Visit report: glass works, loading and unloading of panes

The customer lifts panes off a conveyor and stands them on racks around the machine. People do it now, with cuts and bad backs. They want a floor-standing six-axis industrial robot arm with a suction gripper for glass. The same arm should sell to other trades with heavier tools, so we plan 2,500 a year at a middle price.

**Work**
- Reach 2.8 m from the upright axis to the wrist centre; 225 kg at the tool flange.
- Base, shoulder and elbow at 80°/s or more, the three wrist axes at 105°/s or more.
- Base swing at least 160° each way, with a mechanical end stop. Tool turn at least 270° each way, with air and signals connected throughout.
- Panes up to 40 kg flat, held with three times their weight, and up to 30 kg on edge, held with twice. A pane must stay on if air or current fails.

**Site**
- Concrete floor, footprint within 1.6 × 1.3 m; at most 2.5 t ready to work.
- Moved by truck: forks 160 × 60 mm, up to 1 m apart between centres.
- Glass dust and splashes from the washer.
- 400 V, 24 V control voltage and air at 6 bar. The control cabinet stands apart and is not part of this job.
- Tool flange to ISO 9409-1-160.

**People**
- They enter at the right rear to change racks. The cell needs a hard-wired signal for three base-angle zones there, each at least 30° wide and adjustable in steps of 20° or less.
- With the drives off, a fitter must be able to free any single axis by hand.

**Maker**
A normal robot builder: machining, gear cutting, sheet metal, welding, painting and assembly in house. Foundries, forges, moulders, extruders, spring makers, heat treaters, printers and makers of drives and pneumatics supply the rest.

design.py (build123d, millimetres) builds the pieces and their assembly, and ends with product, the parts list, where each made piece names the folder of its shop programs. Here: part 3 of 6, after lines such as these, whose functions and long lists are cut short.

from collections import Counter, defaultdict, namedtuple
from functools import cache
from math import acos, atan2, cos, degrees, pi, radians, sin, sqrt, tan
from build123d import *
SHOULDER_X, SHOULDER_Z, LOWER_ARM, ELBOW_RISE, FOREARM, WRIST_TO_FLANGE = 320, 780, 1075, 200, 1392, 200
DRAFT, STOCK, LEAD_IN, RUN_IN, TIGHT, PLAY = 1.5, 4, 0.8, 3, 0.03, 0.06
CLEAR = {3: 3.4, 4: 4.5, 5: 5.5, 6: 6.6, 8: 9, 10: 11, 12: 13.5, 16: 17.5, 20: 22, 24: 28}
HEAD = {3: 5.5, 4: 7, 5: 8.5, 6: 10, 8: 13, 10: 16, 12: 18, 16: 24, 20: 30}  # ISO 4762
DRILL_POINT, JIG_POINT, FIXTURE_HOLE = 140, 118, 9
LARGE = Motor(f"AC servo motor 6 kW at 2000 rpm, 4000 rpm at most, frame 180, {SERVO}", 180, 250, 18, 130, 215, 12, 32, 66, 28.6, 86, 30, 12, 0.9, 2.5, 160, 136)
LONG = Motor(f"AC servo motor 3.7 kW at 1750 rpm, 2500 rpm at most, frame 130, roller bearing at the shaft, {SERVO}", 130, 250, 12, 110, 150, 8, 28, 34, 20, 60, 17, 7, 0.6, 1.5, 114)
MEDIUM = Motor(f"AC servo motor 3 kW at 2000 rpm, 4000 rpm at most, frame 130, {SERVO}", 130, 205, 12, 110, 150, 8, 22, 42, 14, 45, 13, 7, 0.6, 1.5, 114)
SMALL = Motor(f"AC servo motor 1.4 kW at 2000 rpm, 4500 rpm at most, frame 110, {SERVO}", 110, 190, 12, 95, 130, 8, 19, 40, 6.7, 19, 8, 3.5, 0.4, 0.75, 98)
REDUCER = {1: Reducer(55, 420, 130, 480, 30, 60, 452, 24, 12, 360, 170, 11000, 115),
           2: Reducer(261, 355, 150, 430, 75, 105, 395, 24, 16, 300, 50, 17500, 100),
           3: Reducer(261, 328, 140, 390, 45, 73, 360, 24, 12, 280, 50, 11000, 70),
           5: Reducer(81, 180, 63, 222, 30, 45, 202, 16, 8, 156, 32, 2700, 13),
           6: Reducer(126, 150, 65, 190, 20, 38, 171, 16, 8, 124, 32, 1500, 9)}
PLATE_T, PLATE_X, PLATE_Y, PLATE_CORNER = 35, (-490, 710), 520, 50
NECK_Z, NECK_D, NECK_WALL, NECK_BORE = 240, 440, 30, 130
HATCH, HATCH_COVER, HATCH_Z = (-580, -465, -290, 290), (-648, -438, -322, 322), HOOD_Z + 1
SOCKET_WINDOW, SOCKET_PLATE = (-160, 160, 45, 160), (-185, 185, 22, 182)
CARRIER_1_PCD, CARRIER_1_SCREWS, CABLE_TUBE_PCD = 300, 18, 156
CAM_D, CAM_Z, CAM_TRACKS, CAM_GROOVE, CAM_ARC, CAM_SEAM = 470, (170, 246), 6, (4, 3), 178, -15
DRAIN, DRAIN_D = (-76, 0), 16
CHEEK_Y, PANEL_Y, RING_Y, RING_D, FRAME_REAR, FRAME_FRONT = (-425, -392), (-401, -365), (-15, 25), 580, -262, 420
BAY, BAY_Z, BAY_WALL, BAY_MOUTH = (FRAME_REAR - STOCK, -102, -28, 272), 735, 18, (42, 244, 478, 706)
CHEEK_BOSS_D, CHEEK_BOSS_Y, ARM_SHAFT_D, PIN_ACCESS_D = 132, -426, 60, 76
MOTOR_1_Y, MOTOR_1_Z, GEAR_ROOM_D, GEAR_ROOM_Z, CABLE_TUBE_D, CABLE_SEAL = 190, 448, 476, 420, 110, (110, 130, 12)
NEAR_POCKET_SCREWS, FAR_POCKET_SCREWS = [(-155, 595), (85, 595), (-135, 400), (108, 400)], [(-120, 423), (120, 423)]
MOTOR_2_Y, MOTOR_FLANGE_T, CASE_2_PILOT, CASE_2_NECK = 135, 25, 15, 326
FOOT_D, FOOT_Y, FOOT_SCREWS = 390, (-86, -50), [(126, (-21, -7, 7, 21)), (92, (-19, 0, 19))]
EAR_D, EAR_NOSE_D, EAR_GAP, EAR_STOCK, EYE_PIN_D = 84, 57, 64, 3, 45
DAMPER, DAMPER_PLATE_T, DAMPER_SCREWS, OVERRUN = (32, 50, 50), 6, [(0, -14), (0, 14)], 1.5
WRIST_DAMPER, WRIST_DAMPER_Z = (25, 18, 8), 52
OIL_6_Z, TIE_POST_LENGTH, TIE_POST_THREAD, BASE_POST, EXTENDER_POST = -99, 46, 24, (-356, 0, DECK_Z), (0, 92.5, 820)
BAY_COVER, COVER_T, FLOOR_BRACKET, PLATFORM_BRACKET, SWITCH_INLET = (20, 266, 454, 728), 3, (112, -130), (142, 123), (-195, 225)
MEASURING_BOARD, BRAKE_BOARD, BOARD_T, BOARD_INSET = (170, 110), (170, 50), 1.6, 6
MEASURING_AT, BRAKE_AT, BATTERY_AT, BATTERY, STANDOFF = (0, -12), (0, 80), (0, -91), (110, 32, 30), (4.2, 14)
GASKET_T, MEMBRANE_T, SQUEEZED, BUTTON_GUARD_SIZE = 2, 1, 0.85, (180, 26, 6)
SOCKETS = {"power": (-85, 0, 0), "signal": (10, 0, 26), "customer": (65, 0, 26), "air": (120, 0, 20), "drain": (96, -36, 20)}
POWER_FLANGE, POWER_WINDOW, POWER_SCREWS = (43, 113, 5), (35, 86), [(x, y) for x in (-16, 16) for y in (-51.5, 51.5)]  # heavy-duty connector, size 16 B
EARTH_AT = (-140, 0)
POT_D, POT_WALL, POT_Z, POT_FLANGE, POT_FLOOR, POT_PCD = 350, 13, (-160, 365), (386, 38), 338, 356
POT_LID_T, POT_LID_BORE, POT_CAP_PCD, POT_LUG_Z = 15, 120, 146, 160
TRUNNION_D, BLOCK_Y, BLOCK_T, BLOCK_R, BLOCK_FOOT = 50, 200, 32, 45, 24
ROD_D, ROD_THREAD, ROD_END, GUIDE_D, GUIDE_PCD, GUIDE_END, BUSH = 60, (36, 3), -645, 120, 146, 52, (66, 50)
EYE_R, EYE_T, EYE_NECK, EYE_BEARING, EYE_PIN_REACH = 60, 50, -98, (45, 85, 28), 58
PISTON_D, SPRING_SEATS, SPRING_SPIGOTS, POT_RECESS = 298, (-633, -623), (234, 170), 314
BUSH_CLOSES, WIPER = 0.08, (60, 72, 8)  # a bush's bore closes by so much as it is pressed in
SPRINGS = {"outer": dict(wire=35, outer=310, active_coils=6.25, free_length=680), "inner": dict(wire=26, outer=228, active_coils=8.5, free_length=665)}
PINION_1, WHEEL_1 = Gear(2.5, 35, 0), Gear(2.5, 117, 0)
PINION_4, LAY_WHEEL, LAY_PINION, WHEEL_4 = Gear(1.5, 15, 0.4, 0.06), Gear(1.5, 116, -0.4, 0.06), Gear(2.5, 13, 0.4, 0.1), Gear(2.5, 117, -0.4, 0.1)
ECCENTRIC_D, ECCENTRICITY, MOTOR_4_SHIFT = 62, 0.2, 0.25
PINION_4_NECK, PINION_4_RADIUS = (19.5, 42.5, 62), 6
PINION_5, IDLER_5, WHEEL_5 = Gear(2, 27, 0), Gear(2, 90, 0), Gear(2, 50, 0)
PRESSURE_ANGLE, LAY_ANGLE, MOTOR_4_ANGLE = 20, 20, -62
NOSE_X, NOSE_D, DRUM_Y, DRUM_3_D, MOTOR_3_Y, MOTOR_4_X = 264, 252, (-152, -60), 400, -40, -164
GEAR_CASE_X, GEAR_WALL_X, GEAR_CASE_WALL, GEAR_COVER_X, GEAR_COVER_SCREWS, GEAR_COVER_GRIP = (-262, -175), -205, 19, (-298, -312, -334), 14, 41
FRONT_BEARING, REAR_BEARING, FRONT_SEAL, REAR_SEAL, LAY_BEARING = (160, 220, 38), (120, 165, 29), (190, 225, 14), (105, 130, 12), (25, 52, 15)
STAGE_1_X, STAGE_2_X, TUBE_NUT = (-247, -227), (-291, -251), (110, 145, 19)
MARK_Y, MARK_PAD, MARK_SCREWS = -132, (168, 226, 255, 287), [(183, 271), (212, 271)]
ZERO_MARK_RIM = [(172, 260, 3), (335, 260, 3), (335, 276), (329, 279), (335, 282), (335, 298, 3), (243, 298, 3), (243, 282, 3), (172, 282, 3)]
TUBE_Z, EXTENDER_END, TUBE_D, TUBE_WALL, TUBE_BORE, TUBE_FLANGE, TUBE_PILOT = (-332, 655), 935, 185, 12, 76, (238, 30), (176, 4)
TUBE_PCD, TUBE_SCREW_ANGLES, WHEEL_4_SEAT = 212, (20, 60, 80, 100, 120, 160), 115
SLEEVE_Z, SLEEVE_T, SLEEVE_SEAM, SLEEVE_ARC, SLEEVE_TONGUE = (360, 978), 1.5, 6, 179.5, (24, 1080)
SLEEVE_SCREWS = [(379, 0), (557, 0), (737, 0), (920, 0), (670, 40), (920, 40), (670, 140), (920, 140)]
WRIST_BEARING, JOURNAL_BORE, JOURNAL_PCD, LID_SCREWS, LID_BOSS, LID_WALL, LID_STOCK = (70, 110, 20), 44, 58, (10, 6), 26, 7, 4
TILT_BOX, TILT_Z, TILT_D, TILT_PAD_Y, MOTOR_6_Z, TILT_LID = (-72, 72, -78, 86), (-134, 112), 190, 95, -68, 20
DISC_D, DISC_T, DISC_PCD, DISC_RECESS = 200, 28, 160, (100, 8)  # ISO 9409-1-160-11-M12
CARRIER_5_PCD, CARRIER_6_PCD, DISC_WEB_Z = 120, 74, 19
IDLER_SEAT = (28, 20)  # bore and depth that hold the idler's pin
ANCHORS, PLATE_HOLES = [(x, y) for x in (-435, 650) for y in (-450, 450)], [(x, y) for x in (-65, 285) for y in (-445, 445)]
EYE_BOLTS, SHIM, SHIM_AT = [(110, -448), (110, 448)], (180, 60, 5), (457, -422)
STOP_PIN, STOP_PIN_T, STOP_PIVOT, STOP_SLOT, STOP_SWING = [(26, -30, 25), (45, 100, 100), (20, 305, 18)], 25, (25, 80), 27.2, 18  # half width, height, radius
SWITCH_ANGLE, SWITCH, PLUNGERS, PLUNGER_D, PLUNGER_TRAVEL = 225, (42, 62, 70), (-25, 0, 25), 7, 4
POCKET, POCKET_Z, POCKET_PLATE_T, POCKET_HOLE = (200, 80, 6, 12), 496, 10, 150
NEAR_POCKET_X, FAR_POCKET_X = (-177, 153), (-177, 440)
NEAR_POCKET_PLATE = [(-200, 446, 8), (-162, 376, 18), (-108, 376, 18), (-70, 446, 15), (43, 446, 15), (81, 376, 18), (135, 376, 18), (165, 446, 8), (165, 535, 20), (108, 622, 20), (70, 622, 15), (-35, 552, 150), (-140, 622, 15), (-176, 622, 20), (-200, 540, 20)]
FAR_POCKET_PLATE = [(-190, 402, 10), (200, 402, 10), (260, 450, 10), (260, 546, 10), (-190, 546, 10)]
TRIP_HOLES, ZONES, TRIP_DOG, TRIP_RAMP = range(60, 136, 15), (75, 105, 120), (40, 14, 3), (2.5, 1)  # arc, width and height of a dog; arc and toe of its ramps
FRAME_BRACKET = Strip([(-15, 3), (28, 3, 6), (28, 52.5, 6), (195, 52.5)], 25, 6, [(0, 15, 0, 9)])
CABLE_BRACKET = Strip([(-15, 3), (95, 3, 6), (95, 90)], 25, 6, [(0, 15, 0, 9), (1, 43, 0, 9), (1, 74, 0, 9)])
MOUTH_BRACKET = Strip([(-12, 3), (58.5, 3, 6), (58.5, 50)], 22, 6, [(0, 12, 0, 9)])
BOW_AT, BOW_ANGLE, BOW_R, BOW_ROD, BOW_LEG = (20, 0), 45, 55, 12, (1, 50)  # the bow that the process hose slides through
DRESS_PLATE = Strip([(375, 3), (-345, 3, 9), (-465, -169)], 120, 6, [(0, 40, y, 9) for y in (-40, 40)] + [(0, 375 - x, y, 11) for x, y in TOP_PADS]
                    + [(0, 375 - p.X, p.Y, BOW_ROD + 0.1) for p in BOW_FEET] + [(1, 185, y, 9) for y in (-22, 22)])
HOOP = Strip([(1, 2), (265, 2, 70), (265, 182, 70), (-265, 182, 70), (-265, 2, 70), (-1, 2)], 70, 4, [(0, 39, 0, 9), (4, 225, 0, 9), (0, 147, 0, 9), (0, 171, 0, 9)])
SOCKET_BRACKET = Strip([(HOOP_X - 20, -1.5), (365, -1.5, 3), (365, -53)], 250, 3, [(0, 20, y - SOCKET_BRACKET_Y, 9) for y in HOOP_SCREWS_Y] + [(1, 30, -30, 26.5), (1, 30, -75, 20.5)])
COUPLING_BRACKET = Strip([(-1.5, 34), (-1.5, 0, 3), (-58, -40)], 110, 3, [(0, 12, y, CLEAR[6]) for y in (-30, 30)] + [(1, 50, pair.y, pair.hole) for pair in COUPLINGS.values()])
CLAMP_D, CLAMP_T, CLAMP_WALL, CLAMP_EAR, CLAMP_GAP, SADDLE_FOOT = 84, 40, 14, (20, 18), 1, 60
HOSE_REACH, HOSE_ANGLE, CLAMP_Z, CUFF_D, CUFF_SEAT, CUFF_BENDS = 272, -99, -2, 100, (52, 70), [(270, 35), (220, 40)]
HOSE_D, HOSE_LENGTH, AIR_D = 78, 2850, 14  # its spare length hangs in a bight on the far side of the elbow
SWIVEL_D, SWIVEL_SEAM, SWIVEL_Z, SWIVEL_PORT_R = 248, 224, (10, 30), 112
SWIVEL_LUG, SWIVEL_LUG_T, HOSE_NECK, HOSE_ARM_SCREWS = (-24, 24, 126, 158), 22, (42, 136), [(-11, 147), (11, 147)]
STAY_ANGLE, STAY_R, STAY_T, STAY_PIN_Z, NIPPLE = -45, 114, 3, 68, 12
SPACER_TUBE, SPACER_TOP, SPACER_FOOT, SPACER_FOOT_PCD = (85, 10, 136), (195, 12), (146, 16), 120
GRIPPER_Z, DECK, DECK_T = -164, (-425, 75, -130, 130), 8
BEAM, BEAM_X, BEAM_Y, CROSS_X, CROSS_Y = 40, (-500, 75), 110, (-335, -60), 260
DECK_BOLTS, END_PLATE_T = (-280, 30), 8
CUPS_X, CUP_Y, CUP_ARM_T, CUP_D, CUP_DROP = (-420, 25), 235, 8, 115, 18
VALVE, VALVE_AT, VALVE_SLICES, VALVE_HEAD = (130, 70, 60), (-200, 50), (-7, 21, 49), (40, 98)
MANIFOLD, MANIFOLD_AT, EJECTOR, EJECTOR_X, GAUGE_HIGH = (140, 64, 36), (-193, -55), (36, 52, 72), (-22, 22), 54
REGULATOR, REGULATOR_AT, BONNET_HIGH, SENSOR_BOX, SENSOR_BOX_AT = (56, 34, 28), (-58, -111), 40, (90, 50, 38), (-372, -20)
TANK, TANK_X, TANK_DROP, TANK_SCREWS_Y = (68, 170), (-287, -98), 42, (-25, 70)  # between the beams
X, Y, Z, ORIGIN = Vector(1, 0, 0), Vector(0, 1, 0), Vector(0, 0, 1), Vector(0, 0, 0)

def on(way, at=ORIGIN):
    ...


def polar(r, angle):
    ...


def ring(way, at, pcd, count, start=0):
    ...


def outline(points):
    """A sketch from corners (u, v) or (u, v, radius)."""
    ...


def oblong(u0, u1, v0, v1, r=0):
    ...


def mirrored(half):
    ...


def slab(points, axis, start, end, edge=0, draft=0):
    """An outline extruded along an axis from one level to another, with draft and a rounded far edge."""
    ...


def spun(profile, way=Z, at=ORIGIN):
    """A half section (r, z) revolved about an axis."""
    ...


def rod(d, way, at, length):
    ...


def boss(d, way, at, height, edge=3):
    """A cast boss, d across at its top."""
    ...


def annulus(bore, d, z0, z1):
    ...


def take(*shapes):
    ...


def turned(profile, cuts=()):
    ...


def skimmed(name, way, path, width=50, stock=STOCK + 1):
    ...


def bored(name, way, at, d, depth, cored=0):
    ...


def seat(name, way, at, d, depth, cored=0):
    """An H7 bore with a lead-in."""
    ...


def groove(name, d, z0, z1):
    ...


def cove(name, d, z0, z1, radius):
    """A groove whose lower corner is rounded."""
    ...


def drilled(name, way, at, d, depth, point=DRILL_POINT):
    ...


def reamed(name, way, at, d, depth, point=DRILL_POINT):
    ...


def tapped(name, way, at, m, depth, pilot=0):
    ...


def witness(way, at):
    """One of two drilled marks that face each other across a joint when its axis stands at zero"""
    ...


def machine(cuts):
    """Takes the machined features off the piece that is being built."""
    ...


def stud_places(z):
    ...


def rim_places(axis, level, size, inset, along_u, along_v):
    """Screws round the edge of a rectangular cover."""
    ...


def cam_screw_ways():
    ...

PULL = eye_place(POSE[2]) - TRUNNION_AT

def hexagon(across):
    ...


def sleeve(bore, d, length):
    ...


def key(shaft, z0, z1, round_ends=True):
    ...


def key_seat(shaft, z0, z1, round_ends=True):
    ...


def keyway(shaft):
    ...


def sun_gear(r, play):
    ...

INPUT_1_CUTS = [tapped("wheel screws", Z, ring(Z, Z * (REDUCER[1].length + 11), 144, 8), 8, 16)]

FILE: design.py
def reducer_input(axis):
    """The sun gear's shaft, which comes with the reducer."""
    r = REDUCER[axis]
    with BuildPart() as shaft:
        add(spun(sun_gear(r, 0)))
        if axis == 1:
            add(spun(annulus(CABLE_TUBE_D + 10, r.bore - 0.1, 60, r.length + 11)))
            machine(INPUT_1_CUTS)
        elif axis == 5:
            add([rod(r.bore - 0.1, Z, Z * 20, 48), rod(22 + TIGHT, Z, Z * 68, 16), key(22, 69, 83)])
        else:
            motor, face = (SMALL, MOTOR_6_Z + WRIST_TO_FLANGE - DISC_T) if axis == 6 else (LARGE, MOTOR_2_Y - FOOT_Y[1])
            add(rod(r.bore - 1, Z, Z * 30, face - 37))
            take((rod(motor.shaft + 1.5 * TIGHT, Z, ORIGIN, 400) + keyway(motor.shaft)) & rod(100, Z, Z * (face - motor.shaft_length), 100))
    return shaft.part


def bulkhead_socket(d):
    """A through socket with its flange on a wall of COVER_T, for a ring nut behind it."""
    r = d / 2
    return turned([(0, -COVER_T - 22), (r, -COVER_T - 22), (r, 0), (r + 5, 0), (r + 5, 4), (r, 4), (r, 26), (r - 3, 26), (r - 3, 12), (r - 5, 12), (r - 5, 26), (0, 26)])


def power_socket():
    """A bulkhead housing with its insert and locking lever."""
    (wide, long, t), (x, y) = POWER_FLANGE, POWER_WINDOW
    with BuildPart() as socket:
        add([slab(centred((wide, long), 4), Z, 0, t), slab(centred((wide, y + 7), 4), Z, t, 29)])
        add(slab(oblong(wide / 2 - 1, wide / 2 + 12, -y / 2, y / 2, 3), Z, 16, 24))
        take(slab(centred((x, y), 2), Z, 16, 29), *[rod(CLEAR[4], Z, Vector(*p), t) for p in POWER_SCREWS])
        add(slab(centred((x - 1, y - 2), 3), Z, 0, -COVER_T - 22))
    return socket.part


def drain_fitting():
    with BuildPart() as fitting:
        add([spun([(3.5, -9), (5, -9), (5, 0), (7, 0), (7, 8), (8, 8), (8, 28), (3.5, 28)]), slab(hexagon(17), Z, 8, 16)])
        take(rod(7, Z, ORIGIN, 28))
    return fitting.part


def grease_nipple():
    with BuildPart() as nipple:
        add([spun([(0, -5), (3, -5), (3, 3), (2.2, 5), (3.2, 8, 1), (1.5, 10), (0, 10)]), slab(hexagon(7), Z, 0, 3)])
    return nipple.part


def trunnion_bush():
    """A hole and a groove inside lead the grease round the trunnion."""
    with BuildPart() as bush:
        add(sleeve(TRUNNION_D + BUSH_CLOSES, TRUNNION_D + 6 + 3 * TIGHT, BLOCK_T))
        take(rod(TRUNNION_D + 2, Z, Z * (BLOCK_T / 2 - 2), 4), rod(3, -X, Z * (BLOCK_T / 2), TRUNNION_D))
    return bush.part


def damper():
    with BuildPart() as pad:
        add(slab(centred(DAMPER, 4), Z, DAMPER_PLATE_T, DAMPER[2], 3))
        take(*[rod(HEAD[6] + 1, Z, Vector(*p), DAMPER[2]) for p in DAMPER_SCREWS])
    return pad.part


def damper_plate():
    return plate(Flat(centred(DAMPER, 4), DAMPER_PLATE_T, [(*p, CLEAR[6]) for p in DAMPER_SCREWS]))


def wrist_damper():
    d, high, stem = WRIST_DAMPER
    return turned([(0, -stem), (3, -stem), (3, 0), (d / 2, 0), (d / 2, high, 3), (0, high)])


TANK_CUTS = [tapped("screws", Z, [Y * y for y in TANK_SCREWS_Y], 6, 10, 10.5)]
TANK_PORT = Vector(0, MANIFOLD_AT[1], DECK_T + 2)


def vacuum_tank():
    """It hangs under the deck, z = 0, by two feet; its port stands up through the deck."""
    r, half, axis = TANK[0] / 2, TANK[1] / 2, -Z * TANK_DROP
    with BuildPart() as tank:
        add(spun([(0, -half), (r, -half, 6), (r, half, 6), (0, half)], Y, axis))
        take(spun([(0, 1.5 - half), (r - 1.5, 1.5 - half, 4.5), (r - 1.5, half - 1.5, 4.5), (0, half - 1.5)], Y, axis))
        add([rod(14, -Z, p, 14) for p in TANK_CUTS[0].at] + [rod(12, -Z, TANK_PORT, 21)])
        take(rod(4, -Z, TANK_PORT, 22))
        machine(TANK_CUTS)
    return tank.part


def ring_nut(d):
    with BuildPart() as piece:
        add(slab(hexagon(d + 7), Z, 0, 6))
        take(rod(d, Z, ORIGIN, 6))
    return piece.part


def unit_cuts(size, m):
    return [tapped("screws", -Z, [Vector(0, y, 0) for y in (10 - size[1] / 2, size[1] / 2 - 10)], m, 14)]


def position_switch():
    with BuildPart() as switch:
        add(slab(oblong(-SWITCH[2] / 2, SWITCH[2] / 2, -SWITCH[1] / 2, SWITCH[1] / 2, 5), Z, 0, SWITCH[0], 3))
        take(*[rod(PLUNGER_D + PLAY, -Z, Vector(x, 0, SWITCH[0]), 16 + PLUNGER_TRAVEL) for x in PLUNGERS])
        machine(unit_cuts(SWITCH, 6))
    return switch.part


def switch_plunger():
    return turned([(0, -16), (PLUNGER_D / 2, -16), (PLUNGER_D / 2, 6, 3.2), (0, 6)])


# The push-in fittings and sockets of the gripper's units: the foot of each, the way it looks, and the size of its hose or plug
Port = namedtuple("Port", "at way d")
STATOR_PORTS = {name: Port(Vector(x, SWIVEL_LUG[3] - back, CLAMP_Z - 13), Y, d) for name, x, back, d in (("air", 9, 0, AIR_D), ("signals", -10, 9, 12))}
ROTOR_PORTS = {name: Port(Vector(*polar(SWIVEL_PORT_R, 192 + 10 * k)), -Z, 12) for k, name in enumerate(("valves", "suction", "sensors", "blow-off"))}
VALVE_PORTS = {**{name: Port(Vector(10 - VALVE[0] / 2, -VALVE[1] / 2, VALVE_HEAD[1] - 11 - 18 * k), -Y, 12) for k, name in enumerate(("blow-off", "suction", "valves"))},
               **{k: Port(Vector(x, -15, VALVE[2]), Z, 8) for k, x in enumerate(VALVE_SLICES)}}
MANIFOLD_PORTS = {**{k: Port(Vector(side * MANIFOLD[0] / 2, y, z), X * side, 10) for k, (side, y, z) in enumerate((side, y, z) for side in (-1, 1) for y, z in ((-21, 11), (19, 25)))},
                  "blow-off": Port(Vector(5, REGULATOR_AT[1] - MANIFOLD_AT[1], REGULATOR[2] / 2), X, 8)}
EJECTOR_PORTS = {"air": Port(Vector(0, EJECTOR[1] / 2, 63), Y, 8)}
REGULATOR_PORTS = {"in": Port(Vector(REGULATOR[0] / 2 + 16, 0, REGULATOR[2] / 2 + 6), Z, 8), "out": Port(Vector(-REGULATOR[0] / 2, 0, REGULATOR[2] / 2), -X, 8)}
SENSOR_PORTS = {**{name: Port(Vector(x, 0, SENSOR_BOX[2] - 9), Z, 8) for name, x in (("probe", -22), (1, 0), (0, 22))}, "sensors": Port(Vector(22, 9 - SENSOR_BOX[1] / 2, 27), -Y, 12)}
SWIVEL_SCREWS = [tapped("set screw", way, way * (SWIVEL_D / 2) + Z * (SWIVEL_Z[0] / 2), 6, (SWIVEL_D - DISC_D) / 2 + 1) for way in ring(Z, ORIGIN, 2, 3, 50)]
REGULATOR_SCREWS = [Vector(REGULATOR[0] / 2 - 6, REGULATOR[1] / 2 - 6) * side for side in (-1, 1)]
STUB = (10, 7)
EJECTOR_CUTS = [tapped("gauge", -Y, Vector(0, -EJECTOR[1] / 2, GAUGE_HIGH), *STUB), tapped("silencer", Z, Z * EJECTOR[2], *STUB)]
MANIFOLD_CUTS = [*unit_cuts(MANIFOLD, 6), tapped("ejectors", Z, [Vector(x, 0, MANIFOLD[2]) for x in EJECTOR_X], *STUB)]
REGULATOR_CUTS = [tapped("bonnet", Z, Z * REGULATOR[2], *STUB), tapped("elbow", X, Vector(REGULATOR[0] / 2, 0, REGULATOR[2] / 2), *STUB)]
BONNET_CUTS = [tapped("spindle", Z, Z * BONNET_HIGH, *STUB)]
STAY_Z = DISC_T + REDUCER[6].z0 - STAY_T
STAY_PIN = Vector(*polar(STAY_R, STAY_ANGLE - HOSE_ANGLE + 90))


def nipples(ports):
    return [spun([(0, -1), (p.d / 2 + 2.5, -1), (p.d / 2 + 2.5, NIPPLE, 1), (0, NIPPLE)], p.way, p.at) for p in ports.values()]


def stubbed(profile, cuts=()):
    return turned([(0, 1 - STUB[1]), (STUB[0] / 2, 1 - STUB[1]), (STUB[0] / 2, 0), *profile], cuts)


def swivel_rotor():
    bore, r, (low, high) = (DISC_D + PLAY) / 2, SWIVEL_D / 2, SWIVEL_Z
    with BuildPart() as rotor:
        add([spun([(bore, 0), (r, 0, 1), (r, low), (SWIVEL_SEAM / 2, low), (SWIVEL_SEAM / 2, high - 5), (bore, high - 5)]), *nipples(ROTOR_PORTS)])
        machine(SWIVEL_SCREWS)
    return rotor.part


def swivel_stator():
    """Its lug, toward +y, takes air and signals in and carries the hose arm; a pin on its top keeps it from turning."""
    bore, r, seam, (low, high), (x0, x1, y0, _) = DISC_D / 2 + 1, SWIVEL_D / 2, SWIVEL_SEAM / 2 + 0.1, SWIVEL_Z, SWIVEL_LUG
    with BuildPart() as stator:
        add(spun([(seam, low + 0.5), (r, low + 0.5), (r, high, 3), (bore, high), (bore, high - 4.5), (seam, high - 4.5)]))
        add(slab([(r - 6, low + 0.5), (y0, low + 0.5), (y0, CLAMP_Z), (HOSE_NECK[1] - 0.5, CLAMP_Z), (HOSE_NECK[1] - 0.5, high - 3, 3), (r - 6, high - 3)], X, x0, x1))
        add([slab(oblong(*SWIVEL_LUG), Z, CLAMP_Z, CLAMP_Z - SWIVEL_LUG_T), *nipples(STATOR_PORTS)])
        add([rod(14, Z, STAY_PIN + Z * (high - 1), STAY_Z - high + 1), rod(8, Z, STAY_PIN + Z * STAY_Z, STAY_PIN_Z - STAY_Z)])
        take(*[rod(CLEAR[8], -Z, Vector(*p, CLAMP_Z), SWIVEL_LUG_T) for p in HOSE_ARM_SCREWS])
    return stator.part


def valve_terminal():
    long, wide, high = VALVE
    with BuildPart() as valve:
        add([slab(centred(VALVE, 1), Z, 0, high / 2), slab(oblong(-long / 2, VALVE_HEAD[0] - long / 2, -wide / 2, wide / 2, 1), Z, high / 2, VALVE_HEAD[1])])
        add([slab(oblong(x - 12, x + 12, -wide / 2 + 3, wide / 2 - 3, 2), Z, high / 2, high, 2) for x in VALVE_SLICES] + nipples(VALVE_PORTS))
        machine(unit_cuts(VALVE, 6))
    return valve.part


def ejector_manifold():
    """A chamber under each ejector, with spare ports in front; the blow-off air comes in by an elbow."""
    front, elbow = -MANIFOLD[1] / 2, MANIFOLD_PORTS["blow-off"].at
    with BuildPart() as block:
        add([slab(centred(MANIFOLD, 2), Z, 0, MANIFOLD[2], 1), boss(14, -Y, Vector(0, front, elbow.Z), front - elbow.Y + 9), *nipples(MANIFOLD_PORTS)])
        take(*[rod(10, Y, Vector(x, front, elbow.Z), 4) for x in (-54, -30, 30, 54)])
        machine(MANIFOLD_CUTS)
    return block.part


def ejector():
    """Its vacuum switch stands out in front, under the gauge."""
    with BuildPart() as pump:
        add([slab(centred(EJECTOR, 3), Z, 0, EJECTOR[2], 2), stubbed([(0, 0)]), *nipples(EJECTOR_PORTS)])
        add(slab(oblong(-15, 15, 4, 34, 3), Y, 2 - EJECTOR[1] / 2, -EJECTOR[1] / 2 - 14, 2))
        machine(EJECTOR_CUTS)
    return pump.part


def ejector_gauge():
    return stubbed([(15, 0), (15, 16, 1.5), (12, 16), (12, 14), (2.5, 14), (2.5, 15.5), (0, 15.5)])


def ejector_silencer():
    return stubbed([(10, 0), (10, 5), (8.5, 6), (8.5, 20, 3), (0, 20)])


def regulator_body():
    with BuildPart() as body:
        add([slab(centred(REGULATOR, 2), Z, 0, REGULATOR[2], 1), nipples(REGULATOR_PORTS)[1]])
        take(*[rod(CLEAR[4], Z, p, REGULATOR[2]) for p in REGULATOR_SCREWS])
        machine(REGULATOR_CUTS)
    return body.part


def regulator_bonnet():
    return stubbed([(17, 0), (17, 10, 2), (15, 10), (14, BONNET_HIGH, 3), (0, BONNET_HIGH)], BONNET_CUTS)


def regulator_knob():
    with BuildPart() as knob:
        add(stubbed([(15, 0), (14.5, 24, 3), (0, 24)]))
        take(*[rod(5, Z, p, 24) for p in ring(Z, Z * 4, 33, 10)])
    return knob.part


def regulator_elbow():
    with BuildPart() as elbow:
        add([on(X, REGULATOR_CUTS[1].at[0]) * stubbed([(9, 0), (8.5, 27, 3), (0, 27)]), nipples(REGULATOR_PORTS)[0]])
    return elbow.part


def sensor_box():
    with BuildPart() as box:
        add([slab(centred(SENSOR_BOX, 5), Z, 0, SENSOR_BOX[2], 3), *nipples(SENSOR_PORTS)])
        machine(unit_cuts(SENSOR_BOX, 6))
    return box.part

def cup_bellows():
    r = CUP_D / 2
    return turned([(8, -14), (46, -14), (46, -20), (r, -30, 2), (44, -40, 2), (r, -52), (r - 4, -52), (39, -40, 3), (r - 7, -30), (42, -22), (30, -20), (8, -20)])


def cup_plate():
    return turned([(8, -14), (48, -14), (48, -3, 4), (16, 0), (8, 0)])


def cup_stem():
    return turned([(3, -24), (14, -24), (14, -20), (8, -20), (8, 0), (13, 0), (13, CUP_DROP), (8, CUP_DROP), (8, 55), (6, 55), (6, 70), (3, 70)])


def battery():
    with BuildPart() as pack:
        add(slab(oblong(-BATTERY[0] / 2, BATTERY[0] / 2, -BATTERY[1] / 2, BATTERY[1] / 2, 4), Z, 0, BATTERY[2], 3))
        add(slab(oblong(-BATTERY[0] / 2 - 20, BATTERY[0] / 2 + 20, -9, 9, 4), Z, 0, 8))
        machine(BATTERY_CUTS)
    return pack.part


BATTERY_CUTS = [tapped("screws", -Z, [Vector(side * (BATTERY[0] / 2 + 10), 0, 0) for side in (-1, 1)], 4, 8)]


# ======== Flat and bent sheet
Flat = namedtuple("Flat", "rim t holes windows", defaults=[()])  # holes: (x, y, diameter); windows: outlines


def centred(size, r=0):
    return oblong(-size[0] / 2, size[0] / 2, -size[1] / 2, size[1] / 2, r)


def span(box):
    return box[1] - box[0], box[3] - box[2]


def middle(box):
    return (box[0] + box[1]) / 2, (box[2] + box[3]) / 2


def holes_at(places, d):
    return [(p.X, p.Y, d) for p in places]


def board_holes(size, at=(0, 0)):
    return [p + Vector(*at) for p in rim_places(Z, 0, (-size[0] / 2, size[0] / 2, -size[1] / 2, size[1] / 2), BOARD_INSET, 3, 2)]


def plate(flat, cuts=()):
    with BuildPart() as piece:
        extrude(outline(flat.rim), flat.t)
        if flat.holes:
            take(*[rod(d, Z, Vector(x, y), flat.t) for x, y, d in flat.holes])
        for window in flat.windows:
            extrude(outline(window), flat.t, mode=Mode.SUBTRACT)
        machine(cuts)
    return piece.part


def cover_flat(box, inset_by, along_u, along_v, more=()):
    size = span(box)
    screws = rim_places(Z, 0, (-size[0] / 2, size[0] / 2, -size[1] / 2, size[1] / 2), inset_by, along_u, along_v)
    return Flat(centred(size, 10), COVER_T, holes_at(screws, CLEAR[6]) + list(more))


def gripper_bolts(xs):
    return [Vector(x, y) for x in xs for y in (-BEAM_Y, BEAM_Y)]


def unit_screws():
    return [Vector(*at) + p for size, at in ((VALVE, VALVE_AT), (MANIFOLD, MANIFOLD_AT), (SENSOR_BOX, SENSOR_BOX_AT)) for p in unit_cuts(size, 6)[0].at]


def tank_screws():
    return [Vector(x, y) for x in TANK_X for y in TANK_SCREWS_Y]


def beam_cores():
    return [Vector(y, z) for y in (-BEAM_Y, BEAM_Y) for z in (-BEAM / 2, BEAM / 2)]


CUP_REACH = CUPS_X[1] - CROSS_X[1]
STANDOFF_PLACES = board_holes(MEASURING_BOARD, MEASURING_AT) + board_holes(BRAKE_BOARD, BRAKE_AT)
BUTTONS = [Vector(BRAKE_AT[0] + x, BRAKE_AT[1] + 4) for x in (-65, -40, -15, 15, 40, 65)]
FLOOR_PLATE = Flat(mirrored([(PLATE_X[0], PLATE_Y - PLATE_CORNER), (PLATE_X[0] + PLATE_CORNER, PLATE_Y), (PLATE_X[1] - PLATE_CORNER, PLATE_Y), (PLATE_X[1], PLATE_Y - PLATE_CORNER)]), PLATE_T, [])
FLOOR_PLATE_CUTS = [tapped("studs", Z, stud_places(PLATE_T), 24, PLATE_T + 6), tapped("lifting eyes", Z, [Vector(*p, PLATE_T) for p in EYE_BOLTS], 20, PLATE_T + 5),
                    drilled("anchors", Z, [Vector(*p, PLATE_T) for p in ANCHORS + PLATE_HOLES], 24, PLATE_T + 2)]
HATCH_PLATE = cover_flat(HATCH_COVER, 13, 2, 3)
SOCKET_PANEL = cover_flat(SOCKET_PLATE, 11, 3, 2, [(x, y, d + 0.5) for x, y, d in SOCKETS.values() if d] + [(*EARTH_AT, CLEAR[6])])._replace(
    windows=[[(x + SOCKETS["power"][0], y, r) for x, y, r in centred(POWER_WINDOW, 2)]])
SOCKET_PANEL_CUTS = [tapped("power socket screws", Z, [Vector(x + SOCKETS["power"][0], y, COVER_T) for x, y in POWER_SCREWS], 4, COVER_T + 2)]
BAY_PLATE = cover_flat(BAY_COVER, 10, 2, 3, holes_at(BUTTONS, 13) + holes_at([p + Vector(*BATTERY_AT) for p in BATTERY_CUTS[0].at], CLEAR[4]))
BUTTON_ROW = Vector(BRAKE_AT[0], BUTTONS[0].Y)
BUTTON_SCREWS = [X * x for x in (-82, 0, 82)]
BAY_PLATE_CUTS = [drilled("standoffs", Z, [p + Z * COVER_T for p in STANDOFF_PLACES], STANDOFF[0], COVER_T + 1),
                  tapped("button guard screws", Z, [p + BUTTON_ROW + Z * COVER_T for p in BUTTON_SCREWS], 4, COVER_T + 2)]
BAY_GASKET = cover_flat(BAY_COVER, 10, 2, 3)._replace(t=GASKET_T, windows=[centred(span(BAY_MOUTH), 15)])
# The brake buttons end under a membrane, which a fingertip reaches only down a hole of the guard
BUTTON_MEMBRANE = Flat(centred(BUTTON_GUARD_SIZE, 5), MEMBRANE_T, holes_at(BUTTON_SCREWS, CLEAR[4]))
BUTTON_GUARD = Flat(centred(BUTTON_GUARD_SIZE, 5), BUTTON_GUARD_SIZE[2], holes_at([p - BUTTON_ROW for p in BUTTONS], 15))
BUTTON_GUARD_CUTS = [drilled("screws", -Z, BUTTON_SCREWS, CLEAR[4], BUTTON_GUARD.t + 1)]
LEVELLING_SHIM = Flat(centred(SHIM, 12), SHIM[2], [])
SWITCH_PLATE = Flat(oblong(-22, 160, -32, 32, 8), 4, [(0, 0, CLEAR[12])] + holes_at([p + X * 119 for p in unit_cuts(SWITCH, 6)[0].at], CLEAR[6]))
NEAR_POCKET_FLAT = Flat(NEAR_POCKET_PLATE, POCKET_PLATE_T, [(*p, CLEAR[16]) for p in NEAR_POCKET_SCREWS])
FAR_POCKET_FLAT = Flat(FAR_POCKET_PLATE, POCKET_PLATE_T, [(*p, CLEAR[16]) for p in FAR_POCKET_SCREWS])
POT_LID = Flat(centred((POT_FLANGE[0],) * 2, POT_FLANGE[0] / 2), POT_LID_T, [(0, 0, POT_LID_BORE)] + holes_at(ring(Z, ORIGIN, POT_PCD, 8, 22.5), 14))
POT_LID_CUTS = [tapped("cap screws", Z, ring(Z, Z * POT_LID_T, POT_CAP_PCD, 4, 45), 8, POT_LID_T + 3)]
STOP_LEVER = Flat(STOP_PIN + [(-x, y, r) for x, y, r in STOP_PIN[::-1]], STOP_PIN_T, [])
STOP_LEVER_CUTS = [reamed("pivot", Z, Z * STOP_PIN_T, STOP_PIVOT[0] + 0.1, STOP_PIN_T + 1)]
GRIPPER_DECK = Flat(oblong(*DECK, 8), DECK_T, holes_at(ring(Z, ORIGIN, SPACER_FOOT_PCD, 6), CLEAR[10]) + holes_at(gripper_bolts(DECK_BOLTS), CLEAR[8]) + holes_at(unit_screws() + tank_screws(), CLEAR[6])
                    + [(x, TANK_PORT.Y, 16) for x in TANK_X])
GRIPPER_DECK_CUTS = [tapped("regulator screws", Z, [p + Vector(*REGULATOR_AT, DECK_T) for p in REGULATOR_SCREWS], 4, DECK_T + 2)]
STAY_SCREWS = [Vector(*polar(REDUCER[6].pcd / 2, side * 180 / REDUCER[6].count)) for side in (-1, 1)]
SWIVEL_STAY = Flat(mirrored([(76, 27, 3), (92, 27, 5), (STAY_R + 10, 9, 6)]), STAY_T, holes_at(STAY_SCREWS + [X * STAY_R], CLEAR[8]))
END_PLATE = Flat(centred((2 * BEAM_Y + BEAM, 2 * BEAM), 4), END_PLATE_T, holes_at(beam_cores(), CLEAR[8]))
CUP_ARM = Flat(oblong(-20, CUP_REACH + 20, -20, 20, 6), CUP_ARM_T, [(0, 0, CLEAR[8]), (CUP_REACH, 0, 16.5)])
ZERO_MARK = Flat(ZERO_MARK_RIM, COVER_T, [(*p, CLEAR[6]) for p in MARK_SCREWS])
PROBE_ARM = Flat(oblong(-20, 62, -18, 18, 6), CUP_ARM_T, [(0, 0, CLEAR[8]), (44, 0, 12.5)])


def strip_hole(strip, leg, along, across):
    """The middle of a hole in a bent strip, and the way it looks."""
    a, b = [Vector(p[0], 0, p[1]) for p in strip.path[leg:leg + 2]]
    run = (b - a).normalized()
    return a + run * along + Y * across, run.cross(Y)


def bent(strip):
    sides = [[], []]
    for k, here in enumerate(strip.path):
        p = Vector(*here[:2])
        a = (p - Vector(*strip.path[k - 1][:2])).normalized() if k else None
        b = (Vector(*strip.path[k + 1][:2]) - p).normalized() if k + 1 < len(strip.path) else a
        a = b if a is None else a
        for side, hand in zip(sides, (1, -1)):
            q = p + Z.cross(a + b) * (hand * strip.t / 2 / (1 + a.dot(b)))
            side.append((q.X, q.Y, here[2] + strip.t * (a.cross(b).Z * hand < 0) if len(here) > 2 else 0))
    with BuildPart() as piece:
        add(slab(sides[0] + sides[1][::-1], Y, -strip.width / 2, strip.width / 2))
        for *where, d in strip.holes:
            at, way = strip_hole(strip, *where)
            take(Solid.make_cylinder(d / 2, 2 * strip.t, Plane(at - way * strip.t, z_dir=way)))
    return piece.part


def make_floor_plate():
    return plate(FLOOR_PLATE, FLOOR_PLATE_CUTS)


def make_levelling_shim():
    return plate(LEVELLING_SHIM)


def make_hatch_cover():
    return plate(HATCH_PLATE)


def make_socket_plate():
    return plate(SOCKET_PANEL, SOCKET_PANEL_CUTS)


def make_bay_cover():
    return plate(BAY_PLATE, BAY_PLATE_CUTS)


def make_bay_gasket():
    return plate(BAY_GASKET)


def make_button_membrane():
    return plate(BUTTON_MEMBRANE)


def make_button_guard():
    return plate(BUTTON_GUARD, BUTTON_GUARD_CUTS)


def make_switch_plate():
    return plate(SWITCH_PLATE)


def make_near_pocket_plate():
    return plate(NEAR_POCKET_FLAT)


def make_far_pocket_plate():
    return plate(FAR_POCKET_FLAT)


def make_balancer_lid():
    return plate(POT_LID, POT_LID_CUTS)


def make_stop_pin():
    return plate(STOP_LEVER, STOP_LEVER_CUTS)


def make_gripper_deck():
    return plate(GRIPPER_DECK, GRIPPER_DECK_CUTS)


def make_end_plate():
    return plate(END_PLATE)


def make_cup_arm():
    return plate(CUP_ARM)


def make_swivel_stay():
    return plate(SWIVEL_STAY)


def make_zero_mark():
    return plate(ZERO_MARK)


def make_probe_arm():
    return plate(PROBE_ARM)


def make_measuring_board():
    return plate(Flat(centred(MEASURING_BOARD), BOARD_T, holes_at(board_holes(MEASURING_BOARD), 3.2)))


def make_brake_board():
    return plate(Flat(centred(BRAKE_BOARD), BOARD_T, holes_at(board_holes(BRAKE_BOARD), 3.2)))


def make_frame_bracket():
    return bent(FRAME_BRACKET)


def make_cable_bracket():
    return bent(CABLE_BRACKET)


def make_mouth_bracket():
    return bent(MOUTH_BRACKET)


def make_coupling_bracket():
    return bent(COUPLING_BRACKET)


def make_socket_bracket():
    return bent(SOCKET_BRACKET)


def make_dress_plate():
    return bent(DRESS_PLATE)


def make_hoop():
    return bent(HOOP)


def sleeve_screws(z0, z1):
    """Way and seat of each sleeve screw between two levels."""
    ways = [(Vector(*polar(1, a + half), 0), z) for half in (0, 180) for z, a in SLEEVE_SCREWS if z0 < z < z1]
    return [(way, way * (TUBE_FLANGE[0] / 2) + Z * z) for way, z in ways]


def make_sleeve_half():
    bore, (tongue, reach) = TUBE_FLANGE[0], SLEEVE_TONGUE
    with BuildPart() as half:
        for start, arc, z0, z1 in ((SLEEVE_SEAM, SLEEVE_ARC, *SLEEVE_Z), (90 - tongue, 2 * tongue, SLEEVE_Z[1], reach)):
            revolve(Rot(0, 0, start) * (Plane.XZ * outline(annulus(bore, bore + 2 * SLEEVE_T, z0, z1))), Axis.Z, arc)
        take(*[Solid.make_cylinder(3.5, 10, Plane(at - way * 5, z_dir=way)) for way, at in sleeve_screws(*SLEEVE_Z)])
    return half.part


# ======== Sawn and bent sections
def pocket(reach):
    wide, high, wall, r = POCKET
    with BuildPart() as tube:
        add(slab(centred((wide, high), r), X, *reach))
        take(slab(centred((wide - 2 * wall, high - 2 * wall), r - wall), X, *reach))
        machine(POCKET_CUTS)
    return tube.part


POCKET_CUTS = [drilled("fixture holes", Z, [Vector(x, 0, POCKET[1] / 2) for x in (-135, 105)], FIXTURE_HOLE, POCKET[1] + 1), bored("hand hole", Z, Vector(-15, 0, POCKET[1] / 2), POCKET_HOLE, POCKET[2] + 1)]


def make_near_pocket():
    return pocket(NEAR_POCKET_X)


def make_far_pocket():
    return pocket(FAR_POCKET_X)


def cam_section():
    (z0, z1), (wide, deep), r = CAM_Z, CAM_GROOVE, CAM_D / 2
    tracks = [z0 + (z1 - z0) * (k + 0.5) / CAM_TRACKS for k in range(CAM_TRACKS)]
    return [(NECK_D / 2, z0), (r, z0), *[p for z in tracks for p in ((r, z - wide / 2), (r - deep, z - wide / 2), (r - deep, z + wide / 2), (r, z + wide / 2))], (r, z1), (NECK_D / 2, z1)]


def cam_screw_places():
    return [Location(Plane(way * (CAM_D / 2) + Z * (sum(CAM_Z) / 2), z_dir=way)) for way in cam_screw_ways()]


def make_cam_ring_half():
    with BuildPart() as half:
        revolve(Rot(0, 0, CAM_SEAM + 1) * (Plane.XZ * outline(cam_section())), Axis.Z, CAM_ARC)
        take(*[place * spun([(0, -20), (3.3, -20), (3.3, -3.42), (6.72, 0), (6.72, 1), (0, 1)]) for place in cam_screw_places()[:2]])
    return half.part


def trip_holes():
    """A row of tapped holes under each plunger of the position switch; a dog is set by choosing its holes."""
    return [tapped("trip dog", way, [way * (CAM_D / 2) + Z * (sum(CAM_Z) / 2 + z) for z in PLUNGERS], 4, 9) for way in [Vector(*polar(1, a)) for a in TRIP_HOLES]]


def dog_screws():
    return [Rot(0, 0, side * TRIP_HOLES.step) * on(X, X * (CAM_D / 2 + TRIP_DOG[2])) for side in (-1, 1)]


def trip_dog_blank():
    """A cam strip with a ramp at each end, which keeps its plunger pressed all through its zone."""
    (arc, wide, high), (ramp, toe) = TRIP_DOG, TRIP_RAMP
    sole, toes, crest = [[polar(CAM_D / 2 + rise, a) for a in (-half, 0, half)] for rise, half in ((0, arc / 2), (toe, arc / 2 - 0.2), (high, arc / 2 - ramp))]
    with BuildPart() as dog:
        with BuildSketch():
            with BuildLine():
                ThreePointArc(*sole)
                ThreePointArc(*crest)
                for k in (0, 2):
                    Polyline(sole[k], toes[k], crest[k])
            make_face()
        extrude(amount=wide / 2, both=True)
    return dog.part


def make_trip_dog():
    with BuildPart() as dog:
        add(trip_dog_blank())
        take(*[place * spun([(0, -5), (2.25, -5), (2.25, -2.23), (4.48, 0), (4.48, 1), (0, 1)]) for place in dog_screws()])
    return dog.part


def make_tapped_ring_half():
    with BuildPart() as half:
        add(make_cam_ring_half())
        machine(trip_holes())
    return half.part


def beam_section(cells):
    """A slotted profile of 40 by 40 a cell."""
    h, top, rows = BEAM / 2, cells * BEAM / 2, [(k - (cells - 1) / 2) * BEAM for k in range(cells)]
    slot = [(0, -4), (-4, -4), (-4, -9), (-7, -9), (-12, -4), (-12, 4), (-7, 9), (-4, 9), (-4, 4), (0, 4)]
    half = [(h - 2, -top), (h, 2 - top), *[(h + u, row + v) for row in rows for u, v in slot], (h, top - 2), (h - 2, top), *[(-v, top + u) for u, v in slot]]
    return half + [(-u, -v) for u, v in half], rows


MAIN_BEAM_CUTS = [drilled("bolts", Z, [Vector(x, 0, BEAM) for x in DECK_BOLTS + CROSS_X], CLEAR[8], 2 * BEAM + 1),
                  tapped("end plate screws", X, [Vector(BEAM_X[1], 0, z) for z in beam_section(2)[1]], 8, 20)]
CROSS_BEAM_CUTS = [drilled("bolts", Z, [Vector(y, 0, BEAM / 2) for y in (-BEAM_Y, BEAM_Y)], CLEAR[8], BEAM + 1)]


def beam(cells, reach, cuts):
    with BuildPart() as piece:
        add(slab(beam_section(cells)[0], X, *reach))
        machine(cuts)
    return piece.part


def make_main_beam():
    return beam(2, BEAM_X, MAIN_BEAM_CUTS)


def make_cross_beam():
    return beam(1, (-CROSS_Y, CROSS_Y), CROSS_BEAM_CUTS)


def make_hose_bow():
    low, high = BOW_LEG
    with BuildPart() as bow:
        with BuildLine(Plane.XZ) as path:
            Line((-BOW_R, low), (-BOW_R, high))
            ThreePointArc((-BOW_R, high), (0, high + BOW_R), (BOW_R, high))
            Line((BOW_R, high), (BOW_R, low))
        with BuildSketch(Plane((-BOW_R, 0, low))):
            Circle(BOW_ROD / 2)
        sweep(path=path.line)
    return bow.part


def make_spacer_tube():
    d, wall, length = SPACER_TUBE
    return sleeve(d - 2 * wall, d, length)


# ======== Turned pieces
Round = namedtuple("Round", "outside inside cuts", defaults=([], []))  # steps (diameter, from z, to z), rising


def stepped(steps, hand):
    """The profile of a shaft (hand 1) or bore (hand -1), with a lead-in on each edge."""
    points = []
    for k, (d, z0, z1) in enumerate(steps):
        low = k == 0 or (d - steps[k - 1][0]) * hand > 3 * LEAD_IN
        high = k == len(steps) - 1 or (d - steps[k + 1][0]) * hand > 3 * LEAD_IN
        points += [(d / 2 - hand * LEAD_IN, z0), (d / 2, z0 + LEAD_IN)] if low else [(d / 2, z0)]
        points += [(d / 2, z1 - LEAD_IN), (d / 2 - hand * LEAD_IN, z1)] if high else [(d / 2, z1)]
    return points


def lathed(piece):
    bore, (z0, z1) = stepped(piece.inside, -1), (piece.outside[0][1], piece.outside[-1][2])
    return turned(stepped(piece.outside, 1) + (bore[::-1] or [(0, z1), (0, z0)]), piece.cuts)


def tip(gear):
    return gear.module * (gear.teeth + 2 + 2 * gear.shift)


def teeth(gear):
    """The outline of an involute spur gear, with a tooth on +x."""
    pitch = gear.module * gear.teeth / 2
    base, top, root = pitch * cos(radians(PRESSURE_ANGLE)), tip(gear) / 2, tip(gear) / 2 - 2.25 * gear.module
    involute = lambda r: tan(a := acos(min(base / r, 1))) - a
    thick = gear.module * (pi / 2 + 2 * gear.shift * tan(radians(PRESSURE_ANGLE))) - gear.backlash
    half = lambda r: degrees(thick / 2 / pitch + involute(pitch) - involute(r))
    foot, step, edges = max(base, root), 360 / gear.teeth, []
    levels = [foot + (top - foot) * share for share in ((0, 0.1, 0.4, 1) if gear.teeth < 20 else (0, 1))]
    for k in range(gear.teeth):
        at = lambda r, hand, shift=0: Vector(*polar(r, (k + shift) * step + hand * half(r)))
        for hand in (-1, 1):
            edges += [Edge.make_three_point_arc(at(low, hand), at((low + high) / 2, hand), at(high, hand)) for low, high in zip(levels, levels[1:])]
            edges += [Edge.make_line(at(root, hand), at(foot, hand))] if foot > root else []
        edges += [Edge.make_line(at(top, -1), at(top, 1)), Edge.make_line(at(root, 1), at(root, -1, 1))]
    return Face(Wire(edges))


def geared(blank, gear, keyed=0):
    _, z0, z1 = next(step for step in blank.outside if step[0] == tip(gear))
    with BuildPart() as gaps:
        extrude(Pos(0, 0, z0) * Face(Wire.make_circle(tip(gear) / 2 + 2), [teeth(gear).outer_wire()]), z1 - z0, dir=Z)
    with BuildPart() as piece:
        add(lathed(blank._replace(outside=[(d + 0.1 * (d == tip(gear)), a, b) for d, a, b in blank.outside])))
        take(gaps.part, *([keyway(keyed)] if keyed else []))
    return piece.part


def meshing(driver, turn, follower, toward):
    """How far a follower is turned when it meshes with its driver, whose centre lies back from it along toward."""
    return toward + 180 + ((toward - turn) * driver.teeth - 180) / follower.teeth


WHEEL_1_BLANK = Round([(tip(WHEEL_1), -3, 23)], [(REDUCER[1].bore - 0.1, -3, 0), (CABLE_TUBE_D + 10, 0, 23)], [drilled("screws", Z, ring(Z, Z * 23, 144, 8), CLEAR[8], 25)])
PINION_1_BLANK = Round([(56, 8, 40), (tip(PINION_1), 40, 71)], [(LARGE.shaft, 8, 71)])
PINION_4_BLANK = Round([(46, 6, 39), (35, 39, 61), (tip(PINION_4), 61, 85)], [], [seat("motor shaft", -Z, Z * 6, LONG.shaft, LONG.shaft_length - 5), cove("run-out of the hob", *PINION_4_NECK, PINION_4_RADIUS)])
LAY_WHEEL_BLANK = Round([(tip(LAY_WHEEL), *STAGE_1_X)], [(28, *STAGE_1_X)])
LAYSHAFT_BLANK = Round([(LAY_BEARING[0] + TIGHT / 2, -313, GEAR_COVER_X[0]), (28, GEAR_COVER_X[0], -293), (tip(LAY_PINION), -293, STAGE_1_X[0]), (28 + 1.5 * TIGHT, STAGE_1_X[0], GEAR_WALL_X), (LAY_BEARING[0] + TIGHT / 2, GEAR_WALL_X, -190)])
# Wheel 4 is shrunk on, which alone carries 3300 N m, and its nut clamps it to the shaft's shoulder; the spacer, matched in length, sets the bearings' preload.
WHEEL_4_BLANK = Round([(tip(WHEEL_4), *STAGE_2_X)], [(WHEEL_4_SEAT - 3 * TIGHT, *STAGE_2_X)])
ECCENTRIC = Round([(ECCENTRIC_D + 1.5 * TIGHT, 0, LAY_BEARING[2])], [(LAY_BEARING[1] - 0.55, 0, LAY_BEARING[2])], [drilled("mark of the thick side", way, Vector(-28.5, 0, z), 2, 1) for way, z in ((-Z, 0), (Z, LAY_BEARING[2]))])
ECCENTRIC_BORE = LAY_BEARING[1] - TIGHT / 2
PINION_5_BLANK = Round([(38, 6, 67), (tip(PINION_5), 67, 85)], [(MEDIUM.shaft, 6, 85)])
IDLER_5_BLANK = Round([(tip(IDLER_5), 68, 86)], [(LAY_BEARING[1] - TIGHT, 68, 83), (46, 83, 86)])
WHEEL_5_BLANK = Round([(tip(WHEEL_5), 68, 84)], [(22, 68, 84)])
LAY_KEY, WHEEL_4_KEY = (28, -243, -225), (WHEEL_4_SEAT, *STAGE_2_X, False)
IDLER_PIN = Round([(IDLER_SEAT[0] + 2 * TIGHT, 31 - IDLER_SEAT[1], 30), (34, 30, 68), (LAY_BEARING[0] + TIGHT / 2, 68, 83)], [], [tapped("end screw", Z, Z * 83, 6, 13)])
CABLE_TUBE = Round([(CABLE_TUBE_D, -3, 240)], [(CABLE_TUBE_D - 10, -3, 240)])
CABLE_TUBE_FLANGE = Round([(175, -6, 0), (NECK_BORE - 0.05, 0, 20)], [(CABLE_TUBE_D - 8, -6, -3), (CABLE_TUBE_D - 0.08, -3, 20)],
                          [drilled("screws", -Z, ring(Z, -Z * 6, CABLE_TUBE_PCD, 4, 45), CLEAR[6], 7), drilled("way for the oil drain", -Z, Vector(*DRAIN, -6), DRAIN_D, 7)])
TUBE_SPACER = Round([(135, STAGE_2_X[1], GEAR_WALL_X)], [(REAR_BEARING[0] + 0.1, STAGE_2_X[1], GEAR_WALL_X)])
TIE_POST = Round([(9.5, -TIE_POST_LENGTH, -TIE_POST_THREAD), (12, -TIE_POST_THREAD, 0), (22, 0, 7)], [], [groove("thread relief", 9.5, -4, 0)]
                 + [skimmed("spanner flat", Z, [Vector(x, y, 2) for y in (-12, 12)], 10) for x in (-13.5, 13.5)]
                 + [drilled("eye for the tie", Y, Vector(0, 4.75, 7 - TIE_POST_LENGTH), 6, 11)])
ARM_SHAFT_STEP = CHEEK_BOSS_Y - PANEL_Y[1] - 3
ARM_SHAFT = Round([(ARM_SHAFT_D + TIGHT / 2, ARM_SHAFT_STEP - 41, ARM_SHAFT_STEP), (ARM_SHAFT_D + 3 * TIGHT, ARM_SHAFT_STEP, 0), (110, 0, 10), (60, 10, 13)], [], [tapped("puller thread", Z, Z * 13, 20, 25)])
EYE_PIN = Round([(EYE_PIN_D + TIGHT / 2, -2 * EYE_PIN_REACH, EAR_GAP / 2 - EYE_PIN_REACH), (EYE_PIN_D + 2.5 * TIGHT, EAR_GAP / 2 - EYE_PIN_REACH, 0), (56, 0, 8)], [], [tapped("puller thread", Z, Z * 8, 12, 20)])
EYE_SPACER = Round([(56, 0, (EAR_GAP - EYE_BEARING[2]) / 2 - 0.1)], [(EYE_PIN_D + 0.2, 0, (EAR_GAP - EYE_BEARING[2]) / 2 - 0.1)])
PISTON = Round([(PISTON_D, ROD_END, SPRING_SEATS[0]), (SPRING_SPIGOTS[0], *SPRING_SEATS), (SPRING_SPIGOTS[1], SPRING_SEATS[1], SPRING_SEATS[1] + 10)], [(82, ROD_END, ROD_END + 16), (ROD_D + 4, ROD_END + 16, SPRING_SEATS[1] + 10)])
PULL_ROD = Round([(80, ROD_END, ROD_END + 16), (ROD_D + 4 + 3 * TIGHT, *PISTON.inside[1][1:]), (ROD_D - 0.05, PISTON.inside[1][2], EYE_NECK), (ROD_THREAD[0], EYE_NECK, EYE_NECK + 42)], [],
                 [groove("thread relief", 31.5, EYE_NECK, EYE_NECK + 6)])
WIPER_Z = POT_Z[1] + 15 - WIPER[2]
# The room between the guide's bushes is packed with grease.
ROD_GUIDE = Round([(86, GUIDE_END, POT_FLOOR - 12), (GUIDE_D - 0.05, POT_FLOOR - 12, POT_Z[1]), (170, POT_Z[1], POT_Z[1] + 15)],
                  [(BUSH[0], GUIDE_END, GUIDE_END + BUSH[1]), (ROD_D + 3, GUIDE_END + BUSH[1], WIPER_Z - BUSH[1]), (BUSH[0], WIPER_Z - BUSH[1], WIPER_Z), (WIPER[1], WIPER_Z, WIPER_Z + WIPER[2])],
                  [drilled("screws", Z, ring(Z, Z * (POT_Z[1] + 15), GUIDE_PCD, 6), CLEAR[10], 17)])
POT_CAP = Round([(170, 0, 6), (118, 6, 16), (80, 16, 22)], [], [bored("room for the rod's head", -Z, ORIGIN, 100, 10), drilled("screws", Z, ring(Z, Z * 6, POT_CAP_PCD, 4, 45), CLEAR[8], 8)])
JOURNAL = Round([(WRIST_BEARING[0] + TIGHT / 3, TILT_PAD_Y - 5, 128), (80, 128, 133)], [(JOURNAL_BORE, TILT_PAD_Y - 5, 133)], [drilled("screws", Z, ring(Z, Z * 133, JOURNAL_PCD, 6), CLEAR[6], 45)])
FLANGE_SCREWS, FLANGE_DOWEL = ring(Z, ORIGIN, DISC_PCD, 12)[1:], Vector(DISC_PCD / 2, 0, 0)
TURNING_DISC = Round([(DISC_D, 0, DISC_T + 3)], [(DISC_RECESS[0], 0, DISC_RECESS[1]), (94, DISC_RECESS[1], DISC_WEB_Z), (30, DISC_WEB_Z, DISC_T), (REDUCER[6].carrier, DISC_T, DISC_T + 3)],
                     [drilled("reducer screws", -Z, ring(Z, Z * DISC_WEB_Z, CARRIER_6_PCD, 8), CLEAR[10], 10),
                      tapped("tool screws", -Z, FLANGE_SCREWS, 12, 21), reamed("dowel", -Z, FLANGE_DOWEL, 12, DISC_T + 4), witness(Z, Vector(0, 3.5 - DISC_D / 2, DISC_T + 3))])
SPACER_HEAD = Round([(SPACER_TUBE[0] - 2 * SPACER_TUBE[1] - 0.5, -SPACER_TOP[1] - 5, -SPACER_TOP[1]), (SPACER_TOP[0], -SPACER_TOP[1], 0), (DISC_RECESS[0] - 0.04, 0, 6)], [],
                    [drilled("screws", Z, FLANGE_SCREWS, CLEAR[12], SPACER_TOP[1] + 1), reamed("dowel", Z, FLANGE_DOWEL, 12.04, SPACER_TOP[1] + 1)])
SPACER_BASE = Round([(SPACER_FOOT[0], 0, SPACER_FOOT[1]), (SPACER_HEAD.outside[0][0], SPACER_FOOT[1], SPACER_FOOT[1] + 5)], [], [tapped("deck screws", -Z, ring(Z, ORIGIN, SPACER_FOOT_PCD, 6), 10, SPACER_FOOT[1] + 3)])
HOSE_END = Round([(70, -42, -12), (96, -12, CLAMP_T), (CUFF_D + 4, CLAMP_T, CUFF_SEAT[1])], [(50, -42, CUFF_SEAT[0]), (CLAMP_D, *CUFF_SEAT)],
                 [groove("clamp seat", CLAMP_D, -0.1, CLAMP_T + 0.1), *[tapped("set screw", way, way * (CUFF_D / 2 + 2) + Z * (sum(CUFF_SEAT) / 2), 6, 13) for way in (X, -X)],
                  drilled("way for the leads", -Y, Vector(0, -35, -26), 25, 18, JIG_POINT)])


def make_hose_end():
    return lathed(HOSE_END)


def make_centre_wheel():
    return geared(WHEEL_1_BLANK, WHEEL_1)


def make_pinion_1():
    return geared(PINION_1_BLANK, PINION_1, LARGE.shaft)


def make_pinion_4():
    with BuildPart() as pinion:
        add(geared(PINION_4_BLANK, PINION_4))
        take(keyway(LONG.shaft) & rod(50, Z, ORIGIN, LONG.shaft_length - 2))
    return pinion.part


def make_lay_wheel():
    return geared(LAY_WHEEL_BLANK, LAY_WHEEL, LAY_KEY[0])


def make_layshaft():
    with BuildPart() as shaft:
        add(geared(LAYSHAFT_BLANK, LAY_PINION))
        machine([key_seat(*LAY_KEY)])
    return shaft.part


def make_wheel_4():
    return geared(WHEEL_4_BLANK, WHEEL_4, WHEEL_4_SEAT)


def make_pinion_5():
    return geared(PINION_5_BLANK, PINION_5, MEDIUM.shaft)


def make_idler():
    return geared(IDLER_5_BLANK, IDLER_5)


def make_wheel_5():
    return geared(WHEEL_5_BLANK, WHEEL_5, 22)


def make_idler_pin():
    return lathed(IDLER_PIN)


def make_cable_tube():
    return lathed(CABLE_TUBE)


def make_cable_tube_flange():
    return lathed(CABLE_TUBE_FLANGE)


def make_tube_spacer():
    return lathed(TUBE_SPACER)


@cache
def make_tie_post():
    return lathed(TIE_POST)


def make_eccentric_sleeve():
    with BuildPart() as piece:
        add(lathed(ECCENTRIC))
        take(rod(ECCENTRIC_BORE, Z, X * ECCENTRICITY, LAY_BEARING[2]))
    return piece.part


def make_arm_shaft():
    return lathed(ARM_SHAFT)


def make_eye_pin():
    return lathed(EYE_PIN)


def make_eye_spacer():
    return lathed(EYE_SPACER)


def make_piston():
    return lathed(PISTON)


def make_pull_rod():
    return lathed(PULL_ROD)


def make_rod_guide():
    return lathed(ROD_GUIDE)


def make_balancer_cap():
    return lathed(POT_CAP)


def make_journal():
    return lathed(JOURNAL)


def make_turning_disc():
    return lathed(TURNING_DISC)


def make_spacer_head():
    return lathed(SPACER_HEAD)


def make_spacer_base():
    return lathed(SPACER_BASE)

def spring_length(which):
    return POT_FLOOR - PULL.length - SPRING_SEATS[which == "inner"]


def spring(which):
    coil = SPRINGS[which]
    return sleeve(coil["outer"] - 2 * coil["wire"], coil["outer"], spring_length(which))


def make_outer_spring():
    return spring("outer")


def make_inner_spring():
    return spring("inner")


# ======== Tube shaft and extender
def sleeve_posts(z):
    return [boss(22, way, way * (TUBE_D / 2 - 6) + Z * z, (TUBE_FLANGE[0] - TUBE_D) / 2 + 9, 2) for way in (X, -X)]


TUBE_SEATS = [(REAR_SEAL[0], TUBE_Z[0], -313), (TUBE_NUT[0], -313, -287), (WHEEL_4_SEAT, -287, STAGE_2_X[1]), (REAR_BEARING[0] + TIGHT, STAGE_2_X[1], -170), (122, -170, 185),
              (FRONT_BEARING[0] + TIGHT, 185, NOSE_X - FRONT_SEAL[2]), (FRONT_SEAL[0], NOSE_X - FRONT_SEAL[2], NOSE_X + 4), (232, NOSE_X + 4, SLEEVE_Z[0]), (TUBE_FLANGE[0], SLEEVE_Z[0], TUBE_Z[1])]
EXTENDER_SEATS = [(TUBE_PILOT[0] - 2 * PLAY, TUBE_Z[1] - TUBE_PILOT[1], TUBE_Z[1]), (TUBE_FLANGE[0], TUBE_Z[1], EXTENDER_END), (TUBE_PILOT[0] - 2 * PLAY, EXTENDER_END, EXTENDER_END + TUBE_PILOT[1])]
